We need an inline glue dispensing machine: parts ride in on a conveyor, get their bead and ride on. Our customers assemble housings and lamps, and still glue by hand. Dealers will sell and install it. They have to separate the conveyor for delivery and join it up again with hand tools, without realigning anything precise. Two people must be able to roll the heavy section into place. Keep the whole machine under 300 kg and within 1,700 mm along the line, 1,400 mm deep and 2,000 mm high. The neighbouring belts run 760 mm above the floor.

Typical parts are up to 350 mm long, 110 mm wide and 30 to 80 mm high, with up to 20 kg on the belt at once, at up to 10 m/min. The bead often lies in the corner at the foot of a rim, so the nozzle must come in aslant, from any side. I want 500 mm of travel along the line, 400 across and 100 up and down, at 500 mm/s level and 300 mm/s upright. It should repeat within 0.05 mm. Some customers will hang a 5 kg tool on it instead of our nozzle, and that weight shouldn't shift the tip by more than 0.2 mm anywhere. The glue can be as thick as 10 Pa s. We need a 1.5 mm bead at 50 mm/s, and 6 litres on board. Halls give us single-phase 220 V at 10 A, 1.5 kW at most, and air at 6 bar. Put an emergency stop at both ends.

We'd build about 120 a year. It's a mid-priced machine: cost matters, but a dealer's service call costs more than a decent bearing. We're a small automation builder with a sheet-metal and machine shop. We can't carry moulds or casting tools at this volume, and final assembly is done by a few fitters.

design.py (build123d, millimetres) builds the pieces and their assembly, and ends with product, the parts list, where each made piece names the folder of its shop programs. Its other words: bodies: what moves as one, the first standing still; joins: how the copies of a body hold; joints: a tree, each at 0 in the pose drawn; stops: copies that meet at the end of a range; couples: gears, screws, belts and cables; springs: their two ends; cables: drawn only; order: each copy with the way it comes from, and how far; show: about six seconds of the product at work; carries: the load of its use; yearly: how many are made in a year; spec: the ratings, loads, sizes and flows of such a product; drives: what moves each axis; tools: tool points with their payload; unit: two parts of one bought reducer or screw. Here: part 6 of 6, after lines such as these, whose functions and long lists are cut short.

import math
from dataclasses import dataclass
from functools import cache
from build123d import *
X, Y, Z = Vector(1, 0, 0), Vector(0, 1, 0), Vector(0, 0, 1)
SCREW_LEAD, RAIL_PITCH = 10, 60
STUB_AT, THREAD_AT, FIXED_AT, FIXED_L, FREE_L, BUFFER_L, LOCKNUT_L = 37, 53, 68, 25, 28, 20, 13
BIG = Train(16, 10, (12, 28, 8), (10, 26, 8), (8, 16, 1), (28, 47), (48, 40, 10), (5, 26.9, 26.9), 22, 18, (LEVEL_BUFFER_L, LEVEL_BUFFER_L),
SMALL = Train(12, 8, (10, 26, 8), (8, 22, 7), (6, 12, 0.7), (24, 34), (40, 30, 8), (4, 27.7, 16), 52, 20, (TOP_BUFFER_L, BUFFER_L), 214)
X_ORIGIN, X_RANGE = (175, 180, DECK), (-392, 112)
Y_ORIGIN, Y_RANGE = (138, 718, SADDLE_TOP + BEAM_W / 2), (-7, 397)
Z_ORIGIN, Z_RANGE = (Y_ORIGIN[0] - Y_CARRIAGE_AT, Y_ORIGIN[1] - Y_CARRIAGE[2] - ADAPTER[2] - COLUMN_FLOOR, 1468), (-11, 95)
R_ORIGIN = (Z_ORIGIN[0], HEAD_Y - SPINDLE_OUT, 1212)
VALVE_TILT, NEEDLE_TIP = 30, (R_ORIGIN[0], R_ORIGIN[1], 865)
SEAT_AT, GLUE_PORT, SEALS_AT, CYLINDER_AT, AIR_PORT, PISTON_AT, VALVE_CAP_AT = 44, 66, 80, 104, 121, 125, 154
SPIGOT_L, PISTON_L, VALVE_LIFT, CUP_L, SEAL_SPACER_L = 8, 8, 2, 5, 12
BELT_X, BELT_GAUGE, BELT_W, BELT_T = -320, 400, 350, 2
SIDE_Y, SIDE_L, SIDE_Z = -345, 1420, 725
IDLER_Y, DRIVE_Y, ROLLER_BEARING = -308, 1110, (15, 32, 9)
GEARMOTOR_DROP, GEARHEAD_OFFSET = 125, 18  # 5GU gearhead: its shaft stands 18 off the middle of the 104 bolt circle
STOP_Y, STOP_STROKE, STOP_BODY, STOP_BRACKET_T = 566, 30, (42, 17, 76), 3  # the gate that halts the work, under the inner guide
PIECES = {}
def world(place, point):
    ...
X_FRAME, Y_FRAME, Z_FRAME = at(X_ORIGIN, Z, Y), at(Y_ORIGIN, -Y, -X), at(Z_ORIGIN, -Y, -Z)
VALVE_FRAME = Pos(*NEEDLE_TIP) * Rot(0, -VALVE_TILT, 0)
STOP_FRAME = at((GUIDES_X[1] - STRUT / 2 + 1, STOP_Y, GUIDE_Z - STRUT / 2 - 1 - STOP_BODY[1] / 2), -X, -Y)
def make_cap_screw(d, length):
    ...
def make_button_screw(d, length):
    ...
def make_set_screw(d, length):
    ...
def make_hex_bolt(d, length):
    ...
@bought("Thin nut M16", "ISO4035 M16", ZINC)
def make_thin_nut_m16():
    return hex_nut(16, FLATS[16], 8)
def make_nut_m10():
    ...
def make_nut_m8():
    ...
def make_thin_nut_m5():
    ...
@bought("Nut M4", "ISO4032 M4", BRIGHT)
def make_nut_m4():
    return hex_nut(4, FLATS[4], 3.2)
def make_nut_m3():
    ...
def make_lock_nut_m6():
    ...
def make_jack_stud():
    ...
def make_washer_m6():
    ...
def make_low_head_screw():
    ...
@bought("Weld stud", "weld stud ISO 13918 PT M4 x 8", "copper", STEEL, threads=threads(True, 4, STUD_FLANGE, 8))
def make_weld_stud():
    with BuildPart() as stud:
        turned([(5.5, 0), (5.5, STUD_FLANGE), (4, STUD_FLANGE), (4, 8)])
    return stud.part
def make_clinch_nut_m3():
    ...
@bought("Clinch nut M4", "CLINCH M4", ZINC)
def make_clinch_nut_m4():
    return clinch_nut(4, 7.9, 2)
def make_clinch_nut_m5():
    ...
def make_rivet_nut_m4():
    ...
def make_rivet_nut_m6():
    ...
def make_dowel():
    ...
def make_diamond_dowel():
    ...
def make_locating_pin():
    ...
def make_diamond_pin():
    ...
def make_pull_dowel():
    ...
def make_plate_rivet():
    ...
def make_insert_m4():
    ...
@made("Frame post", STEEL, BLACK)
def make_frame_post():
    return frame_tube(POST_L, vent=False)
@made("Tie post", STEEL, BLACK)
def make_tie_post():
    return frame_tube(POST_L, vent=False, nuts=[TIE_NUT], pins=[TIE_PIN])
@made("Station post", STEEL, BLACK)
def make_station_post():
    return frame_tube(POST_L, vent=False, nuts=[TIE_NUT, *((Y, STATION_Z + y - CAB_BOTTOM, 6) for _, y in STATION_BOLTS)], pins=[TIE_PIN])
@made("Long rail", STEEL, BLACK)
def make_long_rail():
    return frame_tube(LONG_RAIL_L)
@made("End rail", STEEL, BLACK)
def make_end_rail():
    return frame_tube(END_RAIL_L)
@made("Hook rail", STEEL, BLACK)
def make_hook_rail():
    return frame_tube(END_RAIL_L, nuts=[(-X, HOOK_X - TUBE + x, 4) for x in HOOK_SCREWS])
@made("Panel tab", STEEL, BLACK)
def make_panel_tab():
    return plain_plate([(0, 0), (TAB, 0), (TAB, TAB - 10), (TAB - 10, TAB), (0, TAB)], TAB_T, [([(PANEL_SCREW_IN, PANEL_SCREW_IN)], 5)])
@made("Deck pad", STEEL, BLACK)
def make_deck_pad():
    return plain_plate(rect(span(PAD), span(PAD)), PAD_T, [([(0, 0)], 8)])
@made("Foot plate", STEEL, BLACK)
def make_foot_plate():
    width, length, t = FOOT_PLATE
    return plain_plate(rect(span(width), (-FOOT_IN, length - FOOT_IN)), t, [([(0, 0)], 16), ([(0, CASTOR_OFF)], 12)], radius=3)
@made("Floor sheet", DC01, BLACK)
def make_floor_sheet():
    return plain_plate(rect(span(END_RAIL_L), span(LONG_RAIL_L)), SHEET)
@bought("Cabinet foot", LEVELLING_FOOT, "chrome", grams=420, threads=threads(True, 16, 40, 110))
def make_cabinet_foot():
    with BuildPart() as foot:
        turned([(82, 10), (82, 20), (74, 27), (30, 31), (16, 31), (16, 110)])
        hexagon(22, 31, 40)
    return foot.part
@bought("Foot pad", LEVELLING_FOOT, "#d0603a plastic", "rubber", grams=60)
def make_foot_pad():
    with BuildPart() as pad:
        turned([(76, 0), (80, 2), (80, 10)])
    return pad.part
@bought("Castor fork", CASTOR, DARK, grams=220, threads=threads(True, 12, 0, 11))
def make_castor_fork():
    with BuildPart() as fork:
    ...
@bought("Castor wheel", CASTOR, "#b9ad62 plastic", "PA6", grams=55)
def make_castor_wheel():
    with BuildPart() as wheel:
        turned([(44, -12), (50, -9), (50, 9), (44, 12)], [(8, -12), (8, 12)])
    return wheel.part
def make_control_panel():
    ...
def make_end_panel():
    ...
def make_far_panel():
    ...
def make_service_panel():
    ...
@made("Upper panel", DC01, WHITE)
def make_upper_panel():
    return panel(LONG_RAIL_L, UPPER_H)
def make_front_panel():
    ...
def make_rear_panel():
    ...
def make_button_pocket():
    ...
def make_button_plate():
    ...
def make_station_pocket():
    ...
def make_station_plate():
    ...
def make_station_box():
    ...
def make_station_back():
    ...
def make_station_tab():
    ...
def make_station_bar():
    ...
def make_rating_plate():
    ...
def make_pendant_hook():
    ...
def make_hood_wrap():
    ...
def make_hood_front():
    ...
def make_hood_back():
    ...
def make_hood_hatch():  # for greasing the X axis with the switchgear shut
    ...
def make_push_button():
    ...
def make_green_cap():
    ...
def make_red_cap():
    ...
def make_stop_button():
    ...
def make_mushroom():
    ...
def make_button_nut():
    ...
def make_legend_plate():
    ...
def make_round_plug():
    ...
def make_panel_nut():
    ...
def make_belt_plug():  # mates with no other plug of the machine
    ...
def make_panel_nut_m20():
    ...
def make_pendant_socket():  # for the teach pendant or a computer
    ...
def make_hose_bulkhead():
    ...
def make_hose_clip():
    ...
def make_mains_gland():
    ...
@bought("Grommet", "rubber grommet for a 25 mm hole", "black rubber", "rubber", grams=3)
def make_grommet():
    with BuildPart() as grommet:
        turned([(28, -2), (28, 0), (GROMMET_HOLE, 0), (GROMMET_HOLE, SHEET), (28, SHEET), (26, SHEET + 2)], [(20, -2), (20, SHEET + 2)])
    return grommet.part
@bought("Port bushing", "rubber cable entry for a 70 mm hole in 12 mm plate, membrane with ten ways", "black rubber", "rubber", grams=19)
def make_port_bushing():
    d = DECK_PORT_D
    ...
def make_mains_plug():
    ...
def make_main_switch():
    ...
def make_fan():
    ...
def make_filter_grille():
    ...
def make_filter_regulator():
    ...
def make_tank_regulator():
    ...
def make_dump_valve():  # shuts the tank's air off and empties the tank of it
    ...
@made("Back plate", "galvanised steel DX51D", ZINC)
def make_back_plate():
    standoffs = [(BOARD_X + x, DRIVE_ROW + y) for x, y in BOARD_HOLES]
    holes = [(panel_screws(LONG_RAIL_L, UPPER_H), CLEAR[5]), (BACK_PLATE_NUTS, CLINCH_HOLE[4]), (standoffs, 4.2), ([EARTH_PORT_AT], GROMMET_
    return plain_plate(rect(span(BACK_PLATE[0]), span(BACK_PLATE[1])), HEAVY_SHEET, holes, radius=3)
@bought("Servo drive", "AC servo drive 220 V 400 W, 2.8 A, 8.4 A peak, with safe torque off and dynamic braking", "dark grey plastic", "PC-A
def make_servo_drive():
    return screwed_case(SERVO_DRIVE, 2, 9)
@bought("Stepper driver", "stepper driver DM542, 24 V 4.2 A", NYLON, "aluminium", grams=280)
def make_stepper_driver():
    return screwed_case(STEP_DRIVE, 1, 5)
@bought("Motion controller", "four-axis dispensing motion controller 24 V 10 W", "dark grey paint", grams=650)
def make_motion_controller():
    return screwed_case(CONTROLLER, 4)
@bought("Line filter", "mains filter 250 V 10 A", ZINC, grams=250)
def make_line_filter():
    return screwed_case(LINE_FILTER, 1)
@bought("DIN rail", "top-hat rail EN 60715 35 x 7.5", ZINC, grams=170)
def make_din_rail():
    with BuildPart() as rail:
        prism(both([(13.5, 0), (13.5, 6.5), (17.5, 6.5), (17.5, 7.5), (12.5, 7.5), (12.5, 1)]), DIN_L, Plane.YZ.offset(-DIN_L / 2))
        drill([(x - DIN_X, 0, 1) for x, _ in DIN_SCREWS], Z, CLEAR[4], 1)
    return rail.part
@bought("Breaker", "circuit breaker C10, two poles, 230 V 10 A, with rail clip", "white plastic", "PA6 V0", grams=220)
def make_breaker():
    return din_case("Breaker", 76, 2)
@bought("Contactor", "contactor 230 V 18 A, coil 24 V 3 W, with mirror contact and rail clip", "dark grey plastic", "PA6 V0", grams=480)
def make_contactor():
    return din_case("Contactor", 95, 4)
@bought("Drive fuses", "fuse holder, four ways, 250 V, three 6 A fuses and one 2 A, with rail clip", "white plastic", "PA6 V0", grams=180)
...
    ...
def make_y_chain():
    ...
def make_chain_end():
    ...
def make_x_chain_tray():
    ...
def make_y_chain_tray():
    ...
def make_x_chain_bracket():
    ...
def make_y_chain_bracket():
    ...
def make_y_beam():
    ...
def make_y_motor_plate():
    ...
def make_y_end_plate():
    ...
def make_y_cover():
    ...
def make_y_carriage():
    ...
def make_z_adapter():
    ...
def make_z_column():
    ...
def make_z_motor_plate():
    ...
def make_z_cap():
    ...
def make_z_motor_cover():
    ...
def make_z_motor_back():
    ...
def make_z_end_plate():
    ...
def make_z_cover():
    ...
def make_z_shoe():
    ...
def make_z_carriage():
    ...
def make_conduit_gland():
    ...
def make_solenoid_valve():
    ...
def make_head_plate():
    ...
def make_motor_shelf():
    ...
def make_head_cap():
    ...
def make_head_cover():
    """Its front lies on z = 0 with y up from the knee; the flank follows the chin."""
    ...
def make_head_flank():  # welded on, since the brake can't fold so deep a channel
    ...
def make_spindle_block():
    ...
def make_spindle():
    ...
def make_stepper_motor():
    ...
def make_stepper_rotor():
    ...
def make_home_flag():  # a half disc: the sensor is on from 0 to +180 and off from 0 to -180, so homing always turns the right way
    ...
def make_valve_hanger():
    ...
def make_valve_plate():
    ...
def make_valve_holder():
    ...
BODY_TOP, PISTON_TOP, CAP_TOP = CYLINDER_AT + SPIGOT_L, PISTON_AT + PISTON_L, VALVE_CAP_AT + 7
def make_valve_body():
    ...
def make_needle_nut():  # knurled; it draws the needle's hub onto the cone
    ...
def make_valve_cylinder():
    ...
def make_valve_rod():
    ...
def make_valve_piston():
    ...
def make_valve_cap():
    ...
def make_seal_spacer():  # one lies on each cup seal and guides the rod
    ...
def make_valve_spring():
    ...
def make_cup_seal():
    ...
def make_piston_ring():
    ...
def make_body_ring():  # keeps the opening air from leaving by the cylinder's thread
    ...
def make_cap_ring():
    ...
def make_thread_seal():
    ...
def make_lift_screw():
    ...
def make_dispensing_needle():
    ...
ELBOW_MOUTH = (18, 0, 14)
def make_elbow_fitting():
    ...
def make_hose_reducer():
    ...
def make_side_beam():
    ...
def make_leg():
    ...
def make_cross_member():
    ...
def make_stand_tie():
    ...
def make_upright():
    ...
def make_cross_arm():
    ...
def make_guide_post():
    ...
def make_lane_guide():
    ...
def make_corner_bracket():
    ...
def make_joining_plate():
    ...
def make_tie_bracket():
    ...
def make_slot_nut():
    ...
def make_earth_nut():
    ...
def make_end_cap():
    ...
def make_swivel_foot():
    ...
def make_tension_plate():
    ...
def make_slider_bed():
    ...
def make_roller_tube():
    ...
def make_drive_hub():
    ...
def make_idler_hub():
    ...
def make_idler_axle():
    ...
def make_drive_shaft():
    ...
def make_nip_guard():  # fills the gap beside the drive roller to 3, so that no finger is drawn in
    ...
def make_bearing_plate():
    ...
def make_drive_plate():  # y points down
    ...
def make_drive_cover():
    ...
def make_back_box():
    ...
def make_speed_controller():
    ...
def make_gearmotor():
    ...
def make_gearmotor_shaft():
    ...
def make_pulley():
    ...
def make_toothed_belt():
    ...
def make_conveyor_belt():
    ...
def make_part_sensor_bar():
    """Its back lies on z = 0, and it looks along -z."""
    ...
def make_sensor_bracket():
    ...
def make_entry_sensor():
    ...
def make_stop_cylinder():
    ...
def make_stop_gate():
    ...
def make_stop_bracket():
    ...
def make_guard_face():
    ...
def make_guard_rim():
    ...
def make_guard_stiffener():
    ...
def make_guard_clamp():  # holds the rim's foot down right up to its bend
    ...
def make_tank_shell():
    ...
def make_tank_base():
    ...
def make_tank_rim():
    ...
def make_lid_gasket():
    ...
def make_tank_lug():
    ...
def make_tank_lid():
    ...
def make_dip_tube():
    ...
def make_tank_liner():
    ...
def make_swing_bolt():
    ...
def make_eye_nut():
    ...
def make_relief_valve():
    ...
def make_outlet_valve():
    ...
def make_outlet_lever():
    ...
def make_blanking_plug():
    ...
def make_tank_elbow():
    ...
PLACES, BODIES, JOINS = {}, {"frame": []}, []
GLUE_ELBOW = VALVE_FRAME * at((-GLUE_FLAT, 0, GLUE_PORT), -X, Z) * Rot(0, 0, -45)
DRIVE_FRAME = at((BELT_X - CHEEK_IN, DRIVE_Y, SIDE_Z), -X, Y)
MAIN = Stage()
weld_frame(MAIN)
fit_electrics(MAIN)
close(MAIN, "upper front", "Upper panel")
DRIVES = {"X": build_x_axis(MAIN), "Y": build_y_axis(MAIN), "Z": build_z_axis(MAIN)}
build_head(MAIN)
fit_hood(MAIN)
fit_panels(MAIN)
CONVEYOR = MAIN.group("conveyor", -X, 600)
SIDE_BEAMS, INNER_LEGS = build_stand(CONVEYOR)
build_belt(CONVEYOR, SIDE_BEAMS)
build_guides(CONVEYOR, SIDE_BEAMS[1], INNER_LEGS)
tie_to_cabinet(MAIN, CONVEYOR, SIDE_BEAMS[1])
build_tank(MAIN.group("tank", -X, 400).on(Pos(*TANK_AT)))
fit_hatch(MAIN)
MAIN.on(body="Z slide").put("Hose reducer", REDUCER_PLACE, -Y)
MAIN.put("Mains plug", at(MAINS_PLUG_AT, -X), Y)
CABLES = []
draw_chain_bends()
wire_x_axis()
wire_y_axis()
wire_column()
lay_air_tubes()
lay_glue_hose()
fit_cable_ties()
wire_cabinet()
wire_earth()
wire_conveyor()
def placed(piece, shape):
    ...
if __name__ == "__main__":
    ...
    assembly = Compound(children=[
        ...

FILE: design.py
        *placed("Locating pin", make_locating_pin()),  # Locating pin
        *placed("Diamond pin", make_diamond_pin()),  # Diamond pin
        *placed("Ball screw 16", make_ball_screw_16()),  # Ball screw 16
        *placed("Ball nut 16", make_ball_nut_16()),  # Ball nut 16
        *placed("Nut housing", make_nut_housing()),  # Nut housing
        *placed("Cap screw M5x20", make_cap_screw(5, 20)),  # Cap screw M5x20
        *placed("Fixed block 16", make_fixed_block_16()),  # Fixed block 16
        *placed("Bearing 7001 outer", make_bearing("7001", "outer")),  # Bearing 7001 outer
        *placed("Bearing 7001 inner", make_bearing("7001", "inner")),  # Bearing 7001 inner
        *placed("Bearing cap 16", make_bearing_cap_16()),  # Bearing cap 16
        *placed("Cap screw M3x10", make_cap_screw(3, 10)),  # Cap screw M3x10
        *placed("Buffer 16", make_buffer_16()),  # Buffer 16
        *placed("Locknut 16", make_locknut_16()),  # Locknut 16
        *placed("Coupling 16", make_coupling_16()),  # Coupling 16
        *placed("Free block 16", make_free_block_16()),  # Free block 16
        *placed("Bearing 6000 outer", make_bearing("6000", "outer")),  # Bearing 6000 outer
        *placed("Bearing 6000 inner", make_bearing("6000", "inner")),  # Bearing 6000 inner
        *placed("Clip 16", make_clip_16()),  # Clip 16
        *placed("Cap screw M5x35", make_cap_screw(5, 35)),  # Cap screw M5x35
        *placed("X motor mount", make_x_motor_mount()),  # X motor mount
        *placed("Servo motor", make_servo_motor()),  # Servo motor
        *placed("Servo rotor", make_servo_rotor()),  # Servo rotor
        *placed("Cap screw M5x16", make_cap_screw(5, 16)),  # Cap screw M5x16
        *placed("Pull dowel", make_pull_dowel()),  # Pull dowel
        *placed("X chain tray", make_x_chain_tray()),  # X chain tray
        *placed("X chain", make_x_chain()),  # X chain
        *placed("Button screw M3x10", make_button_screw(3, 10)),  # Button screw M3x10
        *placed("Saddle spacer", make_saddle_spacer()),  # Saddle spacer
        *placed("Saddle", make_saddle()),  # Saddle
        *placed("Dowel", make_dowel()),  # Dowel
        *placed("Diamond dowel", make_diamond_dowel()),  # Diamond dowel
        *placed("Arm plate", make_arm_plate()),  # Arm plate
        *placed("Gusset", make_gusset()),  # Gusset
        *placed("Cap screw M6x20", make_cap_screw(6, 20)),  # Cap screw M6x20
        *placed("Low head screw", make_low_head_screw()),  # Low head screw
        *placed("Cap screw M5x12", make_cap_screw(5, 12)),  # Cap screw M5x12
        *placed("X chain bracket", make_x_chain_bracket()),  # X chain bracket
        *placed("Clinch nut M3", make_clinch_nut_m3()),  # Clinch nut M3
        *placed("Chain end", make_chain_end()),  # Chain end
        *placed("Y beam", make_y_beam()),  # Y beam
        *placed("Y rail", make_y_rail()),  # Y rail
        *placed("Guide block 15", make_guide_block_15()),  # Guide block 15
        *placed("Cap screw M4x16", make_cap_screw(4, 16)),  # Cap screw M4x16
        *placed("Stop sleeve", make_stop_sleeve()),  # Stop sleeve
        *placed("Y carriage", make_y_carriage()),  # Y carriage
        *placed("Cap screw M4x25", make_cap_screw(4, 25)),  # Cap screw M4x25
        *placed("Y motor plate", make_y_motor_plate()),  # Y motor plate
        *placed("Cap screw M6x25", make_cap_screw(6, 25)),  # Cap screw M6x25
        *placed("Y end plate", make_y_end_plate()),  # Y end plate
        *placed("Y cover", make_y_cover()),  # Y cover
        *placed("Y chain tray", make_y_chain_tray()),  # Y chain tray
        *placed("Y chain", make_y_chain()),  # Y chain
        *placed("Sensor box", make_sensor_box()),  # Sensor box
        *placed("Cap screw M3x25", make_cap_screw(3, 25)),  # Cap screw M3x25
        *placed("Z adapter", make_z_adapter()),  # Z adapter
        *placed("Cap screw M6x16", make_cap_screw(6, 16)),  # Cap screw M6x16
        *placed("Z column", make_z_column()),  # Z column
        *placed("Y chain bracket", make_y_chain_bracket()),  # Y chain bracket
        *placed("Z rail", make_z_rail()),  # Z rail
        *placed("Z shoe", make_z_shoe()),  # Z shoe
        *placed("Cap screw M4x8", make_cap_screw(4, 8)),  # Cap screw M4x8
        *placed("Ball screw 12", make_ball_screw_12()),  # Ball screw 12
        *placed("Ball nut 12", make_ball_nut_12()),  # Ball nut 12
        *placed("Z carriage", make_z_carriage()),  # Z carriage
        *placed("Fixed block 12", make_fixed_block_12()),  # Fixed block 12
        *placed("Bearing 7000 outer", make_bearing("7000", "outer")),  # Bearing 7000 outer
        *placed("Bearing 7000 inner", make_bearing("7000", "inner")),  # Bearing 7000 inner
        *placed("Bearing cap 12", make_bearing_cap_12()),  # Bearing cap 12
        *placed("Top buffer", make_top_buffer()),  # Top buffer
        *placed("Buffer 12", make_buffer_12()),  # Buffer 12
        *placed("Locknut 12", make_locknut_12()),  # Locknut 12
        *placed("Coupling 12", make_coupling_12()),  # Coupling 12
        *placed("Free block 12", make_free_block_12()),  # Free block 12
        *placed("Bearing 608 outer", make_bearing("608", "outer")),  # Bearing 608 outer
        *placed("Bearing 608 inner", make_bearing("608", "inner")),  # Bearing 608 inner

        *placed("Clip 12", make_clip_12()),  # Clip 12
        *placed("Cap screw M5x25", make_cap_screw(5, 25)),  # Cap screw M5x25
        *placed("Z motor plate", make_z_motor_plate()),  # Z motor plate
        *placed("Brake servo motor", make_brake_servo_motor()),  # Brake servo motor
        *placed("Brake servo rotor", make_brake_servo_rotor()),  # Brake servo rotor
        *placed("Z end plate", make_z_end_plate()),  # Z end plate
        *placed("Button screw M5x20", make_button_screw(5, 20)),  # Button screw M5x20
        *placed("Z cover", make_z_cover()),  # Z cover
        *placed("Z motor back", make_z_motor_back()),  # Z motor back
        *placed("Z cap", make_z_cap()),  # Z cap
        *placed("Z motor cover", make_z_motor_cover()),  # Z motor cover
        *placed("Conduit gland", make_conduit_gland()),  # Conduit gland
        *placed("Solenoid valve", make_solenoid_valve()),  # Solenoid valve
        *placed("Cap screw M3x22", make_cap_screw(3, 22)),  # Cap screw M3x22
        *placed("Head plate", make_head_plate()),  # Head plate
        *placed("Motor shelf", make_motor_shelf()),  # Motor shelf
        *placed("Spindle block", make_spindle_block()),  # Spindle block
        *placed("Spindle", make_spindle()),  # Spindle
        *placed("Spindle coupling", make_spindle_coupling()),  # Spindle coupling
        *placed("Stepper motor", make_stepper_motor()),  # Stepper motor
        *placed("Stepper rotor", make_stepper_rotor()),  # Stepper rotor
        *placed("Cap screw M4x12", make_cap_screw(4, 12)),  # Cap screw M4x12
        *placed("Home flag", make_home_flag()),  # Home flag
        *placed("Set screw M4x6", make_set_screw(4, 6)),  # Set screw M4x6
        *placed("Flag sensor", make_flag_sensor()),  # Flag sensor
        *placed("Head cap", make_head_cap()),  # Head cap
        *placed("Cap screw M4x20", make_cap_screw(4, 20)),  # Cap screw M4x20
        *placed("Head cover", make_head_cover()),  # Head cover
        *placed("Head flank", make_head_flank()),  # Head flank
        *placed("Valve plate", make_valve_plate()),  # Valve plate
        *placed("Valve hanger", make_valve_hanger()),  # Valve hanger
        *placed("Valve holder", make_valve_holder()),  # Valve holder
        *placed("Valve body", make_valve_body()),  # Valve body
        *placed("Cup seal", make_cup_seal()),  # Cup seal
        *placed("Seal spacer", make_seal_spacer()),  # Seal spacer
        *placed("Body ring", make_body_ring()),  # Body ring
        *placed("Valve cylinder", make_valve_cylinder()),  # Valve cylinder
        *placed("Valve piston", make_valve_piston()),  # Valve piston
        *placed("Valve rod", make_valve_rod()),  # Valve rod
        *placed("Piston ring", make_piston_ring()),  # Piston ring
        *placed("Valve spring", make_valve_spring()),  # Valve spring
        *placed("Valve cap", make_valve_cap()),  # Valve cap
        *placed("Cap ring", make_cap_ring()),  # Cap ring
        *placed("Thread seal", make_thread_seal()),  # Thread seal
        *placed("Thin nut M5", make_thin_nut_m5()),  # Thin nut M5
        *placed("Lift screw", make_lift_screw()),  # Lift screw
        *placed("Set screw M5x6", make_set_screw(5, 6)),  # Set screw M5x6
        *placed("Dispensing needle", make_dispensing_needle()),  # Dispensing needle
        *placed("Needle nut", make_needle_nut()),  # Needle nut
        *placed("Elbow fitting", make_elbow_fitting()),  # Elbow fitting
        *placed("Set screw M5x12", make_set_screw(5, 12)),  # Set screw M5x12
        *placed("Hood wrap", make_hood_wrap()),  # Hood wrap
        *placed("Hood front", make_hood_front()),  # Hood front
        *placed("Hood back", make_hood_back()),  # Hood back
        *placed("Hose bulkhead", make_hose_bulkhead()),  # Hose bulkhead
        *placed("Panel nut M20", make_panel_nut_m20()),  # Panel nut M20
        *placed("Button screw M5x12", make_button_screw(5, 12)),  # Button screw M5x12
        *placed("Far panel", make_far_panel()),  # Far panel
        *placed("Pendant socket", make_pendant_socket()),  # Pendant socket
        *placed("Button nut", make_button_nut()),  # Button nut
        *placed("Hose clip", make_hose_clip()),  # Hose clip
        *placed("Rivet nut M6", make_rivet_nut_m6()),  # Rivet nut M6
        *placed("Station box", make_station_box()),  # Station box
        *placed("Clinch nut M5", make_clinch_nut_m5()),  # Clinch nut M5
        *placed("Station bar", make_station_bar()),  # Station bar
        *placed("Station pocket", make_station_pocket()),  # Station pocket
        *placed("Station back", make_station_back()),  # Station back
        *placed("Station tab", make_station_tab()),  # Station tab
        *placed("Station plate", make_station_plate()),  # Station plate
        *placed("Legend plate", make_legend_plate()),  # Legend plate
        *placed("Stop button", make_stop_button()),  # Stop button
        *placed("Mushroom", make_mushroom()),  # Mushroom
        *placed("Push button", make_push_button()),  # Push button
        *placed("Green cap", make_green_cap()),  # Green cap
        *placed("Control panel", make_control_panel()),  # Control panel
        *placed("Button pocket", make_button_pocket()),  # Button pocket
        *placed("Button plate", make_button_plate()),  # Button plate
        *placed("Red cap", make_red_cap()),  # Red cap
        *placed("Round plug", make_round_plug()),  # Round plug
        *placed("Panel nut", make_panel_nut()),  # Panel nut
        *placed("Rating plate", make_rating_plate()),  # Rating plate
        *placed("Plate rivet", make_plate_rivet()),  # Plate rivet
        *placed("Service panel", make_service_panel()),  # Service panel
        *placed("Filter regulator", make_filter_regulator()),  # Filter regulator
        *placed("Fan", make_fan()),  # Fan
        *placed("Filter grille", make_filter_grille()),  # Filter grille
        *placed("Cap screw M4x40", make_cap_screw(4, 40)),  # Cap screw M4x40
        *placed("Main switch", make_main_switch()),  # Main switch
        *placed("Mains gland", make_mains_gland()),  # Mains gland
        *placed("Front panel", make_front_panel()),  # Front panel
        *placed("Belt plug", make_belt_plug()),  # Belt plug
        *placed("Tank regulator", make_tank_regulator()),  # Tank regulator
        *placed("Dump valve", make_dump_valve()),  # Dump valve
        *placed("End panel", make_end_panel()),  # End panel
        *placed("Rear panel", make_rear_panel()),  # Rear panel
        *placed("Rivet nut M4", make_rivet_nut_m4()),  # Rivet nut M4
        *placed("Pendant hook", make_pendant_hook()),  # Pendant hook
        *placed("Button screw M4x10", make_button_screw(4, 10)),  # Button screw M4x10
        *placed("Leg", make_leg()),  # Leg
        *placed("Nut M10", make_nut_m10()),  # Nut M10
        *placed("Swivel foot", make_swivel_foot()),  # Swivel foot
        *placed("Cross member", make_cross_member()),  # Cross member
        *placed("Corner bracket", make_corner_bracket()),  # Corner bracket
        *placed("Slot nut", make_slot_nut()),  # Slot nut
        *placed("Stand tie", make_stand_tie()),  # Stand tie
        *placed("Side beam", make_side_beam()),  # Side beam
        *placed("Slider bed", make_slider_bed()),  # Slider bed
        *placed("Button screw M6x12", make_button_screw(6, 12)),  # Button screw M6x12
        *placed("Roller tube", make_roller_tube()),  # Roller tube
        *placed("Idler hub", make_idler_hub()),  # Idler hub
        *placed("Idler axle", make_idler_axle()),  # Idler axle
        *placed("Bearing 6002 outer", make_bearing("6002", "outer")),  # Bearing 6002 outer
        *placed("Bearing 6002 inner", make_bearing("6002", "inner")),  # Bearing 6002 inner
        *placed("Tension plate", make_tension_plate()),  # Tension plate
        *placed("Cap screw M8x25", make_cap_screw(8, 25)),  # Cap screw M8x25
        *placed("Jack stud", make_jack_stud()),  # Jack stud
        *placed("Lock nut M6", make_lock_nut_m6()),  # Lock nut M6
        *placed("Drive shaft", make_drive_shaft()),  # Drive shaft
        *placed("Drive hub", make_drive_hub()),  # Drive hub
        *placed("Drive plate", make_drive_plate()),  # Drive plate
        *placed("Nip guard", make_nip_guard()),  # Nip guard
        *placed("Bearing plate", make_bearing_plate()),  # Bearing plate
        *placed("Gearmotor", make_gearmotor()),  # Gearmotor
        *placed("Gearmotor shaft", make_gearmotor_shaft()),  # Gearmotor shaft
        *placed("Washer M6", make_washer_m6()),  # Washer M6
        *placed("Earth nut", make_earth_nut()),  # Earth nut
        *placed("Back box", make_back_box()),  # Back box
        *placed("Insert M4", make_insert_m4()),  # Insert M4
        *placed("Pulley", make_pulley()),  # Pulley
        *placed("Set screw M5x8", make_set_screw(5, 8)),  # Set screw M5x8
        *placed("Toothed belt", make_toothed_belt()),  # Toothed belt
        *placed("Conveyor belt", make_conveyor_belt()),  # Conveyor belt
        *placed("Drive cover", make_drive_cover()),  # Drive cover
        *placed("Speed controller", make_speed_controller()),  # Speed controller
        *placed("Nut M3", make_nut_m3()),  # Nut M3
        *placed("Upright", make_upright()),  # Upright
        *placed("Cross arm", make_cross_arm()),  # Cross arm
        *placed("Cap screw M8x45", make_cap_screw(8, 45)),  # Cap screw M8x45
        *placed("End cap", make_end_cap()),  # End cap
        *placed("Guide post", make_guide_post()),  # Guide post
        *placed("Joining plate", make_joining_plate()),  # Joining plate
        *placed("Lane guide", make_lane_guide()),  # Lane guide
        *placed("Sensor bracket", make_sensor_bracket()),  # Sensor bracket
        *placed("Cap screw M6x12", make_cap_screw(6, 12)),  # Cap screw M6x12
        *placed("Part sensor bar", make_part_sensor_bar()),  # Part sensor bar
        *placed("Stop bracket", make_stop_bracket()),  # Stop bracket
        *placed("Stop cylinder", make_stop_cylinder()),  # Stop cylinder
        *placed("Stop gate", make_stop_gate()),  # Stop gate
        *placed("Entry sensor", make_entry_sensor()),  # Entry sensor
        *placed("Guard face", make_guard_face()),  # Guard face
        *placed("Guard rim", make_guard_rim()),  # Guard rim
        *placed("Guard stiffener", make_guard_stiffener()),  # Guard stiffener
        *placed("Guard clamp", make_guard_clamp()),  # Guard clamp
        *placed("Tie bracket", make_tie_bracket()),  # Tie bracket
        *placed("Tank base", make_tank_base()),  # Tank base
        *placed("Tank shell", make_tank_shell()),  # Tank shell
        *placed("Tank rim", make_tank_rim()),  # Tank rim
        *placed("Tank lug", make_tank_lug()),  # Tank lug
        *placed("Swing bolt", make_swing_bolt()),  # Swing bolt
        *placed("Hex bolt M8x30", make_hex_bolt(8, 30)),  # Hex bolt M8x30
        *placed("Nut M8", make_nut_m8()),  # Nut M8
        *placed("Tank liner", make_tank_liner()),  # Tank liner
        *placed("Tank lid", make_tank_lid()),  # Tank lid
        *placed("Lid gasket", make_lid_gasket()),  # Lid gasket
        *placed("Relief valve", make_relief_valve()),  # Relief valve
        *placed("Blanking plug", make_blanking_plug()),  # Blanking plug
        *placed("Tank elbow", make_tank_elbow()),  # Tank elbow
        *placed("Outlet valve", make_outlet_valve()),  # Outlet valve
        *placed("Outlet lever", make_outlet_lever()),  # Outlet lever
        *placed("Dip tube", make_dip_tube()),  # Dip tube
        *placed("Eye nut", make_eye_nut()),  # Eye nut
        *placed("Hood hatch", make_hood_hatch()),  # Hood hatch
        *placed("Hose reducer", make_hose_reducer()),  # Hose reducer
        *placed("Mains plug", make_mains_plug()),  # Mains plug
    ])

LINEAR_AXES = {  # frame, screw, range, body it runs on, motor's rated N m, mm/s
    "X": (X_FRAME, BIG, X_RANGE, "frame", 1.27, 500), "Y": (Y_FRAME, BIG, Y_RANGE, "X slide", 1.27, 500), "Z": (Z_FRAME, SMALL, Z_RANGE, "Y slide", 0.64, 300)}
NEWTONS_PER_NM = 0.9 * math.tau * 1000 / SCREW_LEAD


def joint(name, kind, on, moves, point, axis, **more):
    return {"name": name, "type": kind, "on": on, "moves": moves, "at": list(Vector(point)), "axis": list(axis), **more}


product = {
    "name": "Inline conveyor glue dispensing machine",
    "yearly": 120,
    "pieces": PIECES,
    "bodies": BODIES,
    # Welds are MAG fillets on frame and tank, TIG stitches on sheet. Clinch nuts and standoffs are listed as pressed
    # Screws on the slides and all set screws take medium threadlocker, G1/4 threads take sealant; neither is listed
    "joins": JOINS,
    "joints": [
        *(joint(f"{a} axis", "slide", on, f"{a} slide", world(frame, (300, 0, train.height)), Plane(frame).x_dir, range=travel) for a, (frame, train, travel, on, _, _) in LINEAR_AXES.items()),
        *(joint(f"{a} screw", "hinge", on, f"{a} screw", world(frame, (FIXED_AT, 0, train.height)), Plane(frame).x_dir) for a, (frame, train, _, on, _, _) in LINEAR_AXES.items()),
        joint("R axis", "hinge", "Z slide", "R spindle", R_ORIGIN, Z, range=[-180, 180], after={"Y axis": 60}),  # with Y drawn in, the valve would meet the cabinet
        joint("valve", "slide", "R spindle", "valve needle", world(VALVE_FRAME, (0, 0, PISTON_AT)), Plane(VALVE_FRAME).z_dir, range=[0, VALVE_LIFT]),
        joint("work stop", "slide", "frame", "stop gate", world(STOP_FRAME, (9, 0, -22)), -X, range=[0, STOP_STROKE]),
        joint("belt", "hinge", "frame", "belt motor", world(DRIVE_FRAME, (0, GEARMOTOR_DROP)), -X),
        joint("drive roller", "hinge", "frame", "drive roller", (BELT_X, DRIVE_Y, SIDE_Z), -X),
        joint("idler", "hinge", "frame", "idler", (BELT_X, IDLER_Y, SIDE_Z), -X),
    ],
    "stops": [
        *({"joint": f"{a} axis", "at": LINEAR_AXES[a][2][0], "between": [d["nut"], d["near"]]} for a, d in DRIVES.items()),
        *({"joint": f"{a} axis", "at": LINEAR_AXES[a][2][1], "between": [d["carrier" if a == "Z" else "nut"], d["far"]]} for a, d in DRIVES.items()),
        {"joint": "valve", "at": 0, "between": ["Valve rod-1", "Valve body-1"]},
        {"joint": "valve", "at": VALVE_LIFT, "between": ["Valve piston-1", "Lift screw-1"]},
        *({"joint": "work stop", "at": end, "between": ["Stop gate-1", "Stop cylinder-1"]} for end in (0, STOP_STROKE)),
    ],
    "couples": [
        *({"follows": f"{a} screw", "drive": f"{a} axis", "ratio": -360 / SCREW_LEAD, "between": [d["screw"], d["nut"]], "unit": True} for a, d in DRIVES.items()),
        {"follows": "drive roller", "drive": "belt", "between": ["Pulley-2", "Pulley-1"], "belt": "Toothed belt-1"},
        {"follows": "idler", "drive": "drive roller", "between": ["Roller tube-1", "Roller tube-2"], "belt": "Conveyor belt-1"},
    ],
    "springs": [{"copy": "Valve spring-1", "from": ["R spindle", list(world(VALVE_FRAME, (0, 0, VALVE_CAP_AT)))], "to": ["valve needle", list(world(VALVE_FRAME, (0, 0, PISTON_TOP)))]}],
    "drives": [
        *({"joint": f"{a} axis", "by": DRIVES[a]["motor"], "rated": int(torque * NEWTONS_PER_NM), "peak": int(3 * torque * NEWTONS_PER_NM), "speed": speed, "brake": a == "Z"}
          for a, (*_, torque, speed) in LINEAR_AXES.items()),
        {"joint": "R axis", "by": ["Stepper motor-1", "Stepper rotor-1"], "rated": 1, "peak": 1.8, "speed": 360},
        {"joint": "valve", "by": ["Valve cylinder-1", "Valve piston-1"], "rated": 62, "peak": 92, "speed": 100},  # 151 and 181 N at 5 and 6 bar, less the spring's 89
        {"joint": "work stop", "by": ["Stop cylinder-1", "Stop gate-1"], "rated": 50, "peak": 60, "speed": 200},  # drawing in, at 5 and 6 bar
        {"joint": "belt", "by": ["Gearmotor-1", "Gearmotor shaft-1"], "rated": 8, "peak": 10, "speed": 324},
    ],
    "tools": [{"on": "Valve hanger-1", "at": NEEDLE_TIP, "payload_kg": 5}],  # the hanger's pinned face carries the valve or a heavier tool; the needle carries nothing
    # 220 V 10 A: plug, cord, gland, terminal strip, main switch, breaker, line filter. The filter feeds the power supply and the contactor (18 A).
    # Earth: strip, back plate, Z column and frame stud; from there the panels, hood, hatch and the belt plug's leading pin;
    #   by the belt lead's third core the drive plate, and from it the gearmotor, the drive cover and the conveyor's frame.
    # Switched 220 V: contactor, a 6 A fuse each to the X, Y and Z servo drives (2.8 A, 8.4 A peak); 2 A fuse, belt relay, belt plug, back box, speed controller, gearmotor (0.6 A).
    # 24 V 10 A: power supply to the motion controller, the safety relay, and by the terminal strip the fan.
    # Safe 24 V 6 A: safety relay to the contactor's coil, the three drives' torque-off inputs, the stepper driver, the interface board and the controller's stop input.
    #   Its two channels each run through all three stop buttons in series. Opening them brakes the servos, cuts all drives, lets the Z brake fall and shuts the valve.
    #   The second green button of each desk is wired to its reset input, which works only while the contactor's mirror contact is closed.
    # Start (the first green button of each desk), stop (red) and the pendant socket: a cable each to the controller's inputs.
    # X, Y, Z servos: a power and an encoder cable each from their drive; Y's run through the X chain, Z's through both chains.
    # Z brake (0.3 A): interface board output 2, by two cores of the Z power cable. R stepper (3 A): stepper driver, both chains, the conduit.
    # X sensors: straight to the controller. Y sensors: the arm's sensor box, one cable to the controller.
    # Z and R sensors and the valve's solenoid (board output 1): the column's sensor box, one cable to the interface board.
    # Belt relay: board output 3. Work stop's solenoid: board output 4. Part sensor bar and entry sensor: round plug on the control panel, board inputs.
    "cables": CABLES,
    "order": MAIN.steps,
    "show": [
        {"move": {"work stop": STOP_STROKE}, "seconds": 0.2},
        {"move": {"belt": 450, "Y axis": 180, "X axis": 30}, "seconds": 1.4},
        {"move": {"Z axis": 70}, "seconds": 0.4},
        {"move": {"valve": VALVE_LIFT}, "seconds": 0.1},
        {"move": {"X axis": -300}, "seconds": 1},
        {"move": {"Y axis": 255, "R axis": 180}, "seconds": 0.7},
        {"move": {"X axis": 30}, "seconds": 1},
        {"move": {"Y axis": 180, "R axis": 0}, "seconds": 0.7},
        {"move": {"valve": 0}, "seconds": 0.1},
        {"move": {"Z axis": 0, "work stop": 0}, "seconds": 0.4},
        {"move": {"belt": 900, "Y axis": 0, "X axis": 0}, "seconds": 1.4},
    ],
    "carries": [{"on": ["Slider bed-1"], "newtons": 200}],
    "spec": {
        "grams": 250000,
        "volts": 220, "watts": 1500,
        "loads": [{"in": "Tank shell-1", "bar": 6}],
        "flows": [{"of": "glue", "bar": 4, "in": list(world(GLUE_ELBOW, Vector(ELBOW_MOUTH) - X * 3)), "out": list(world(VALVE_FRAME, (0, 0, 2))), "open": {"valve": VALVE_LIFT}, "shut": {"valve": 0}, "bore": 1}],
    },
}
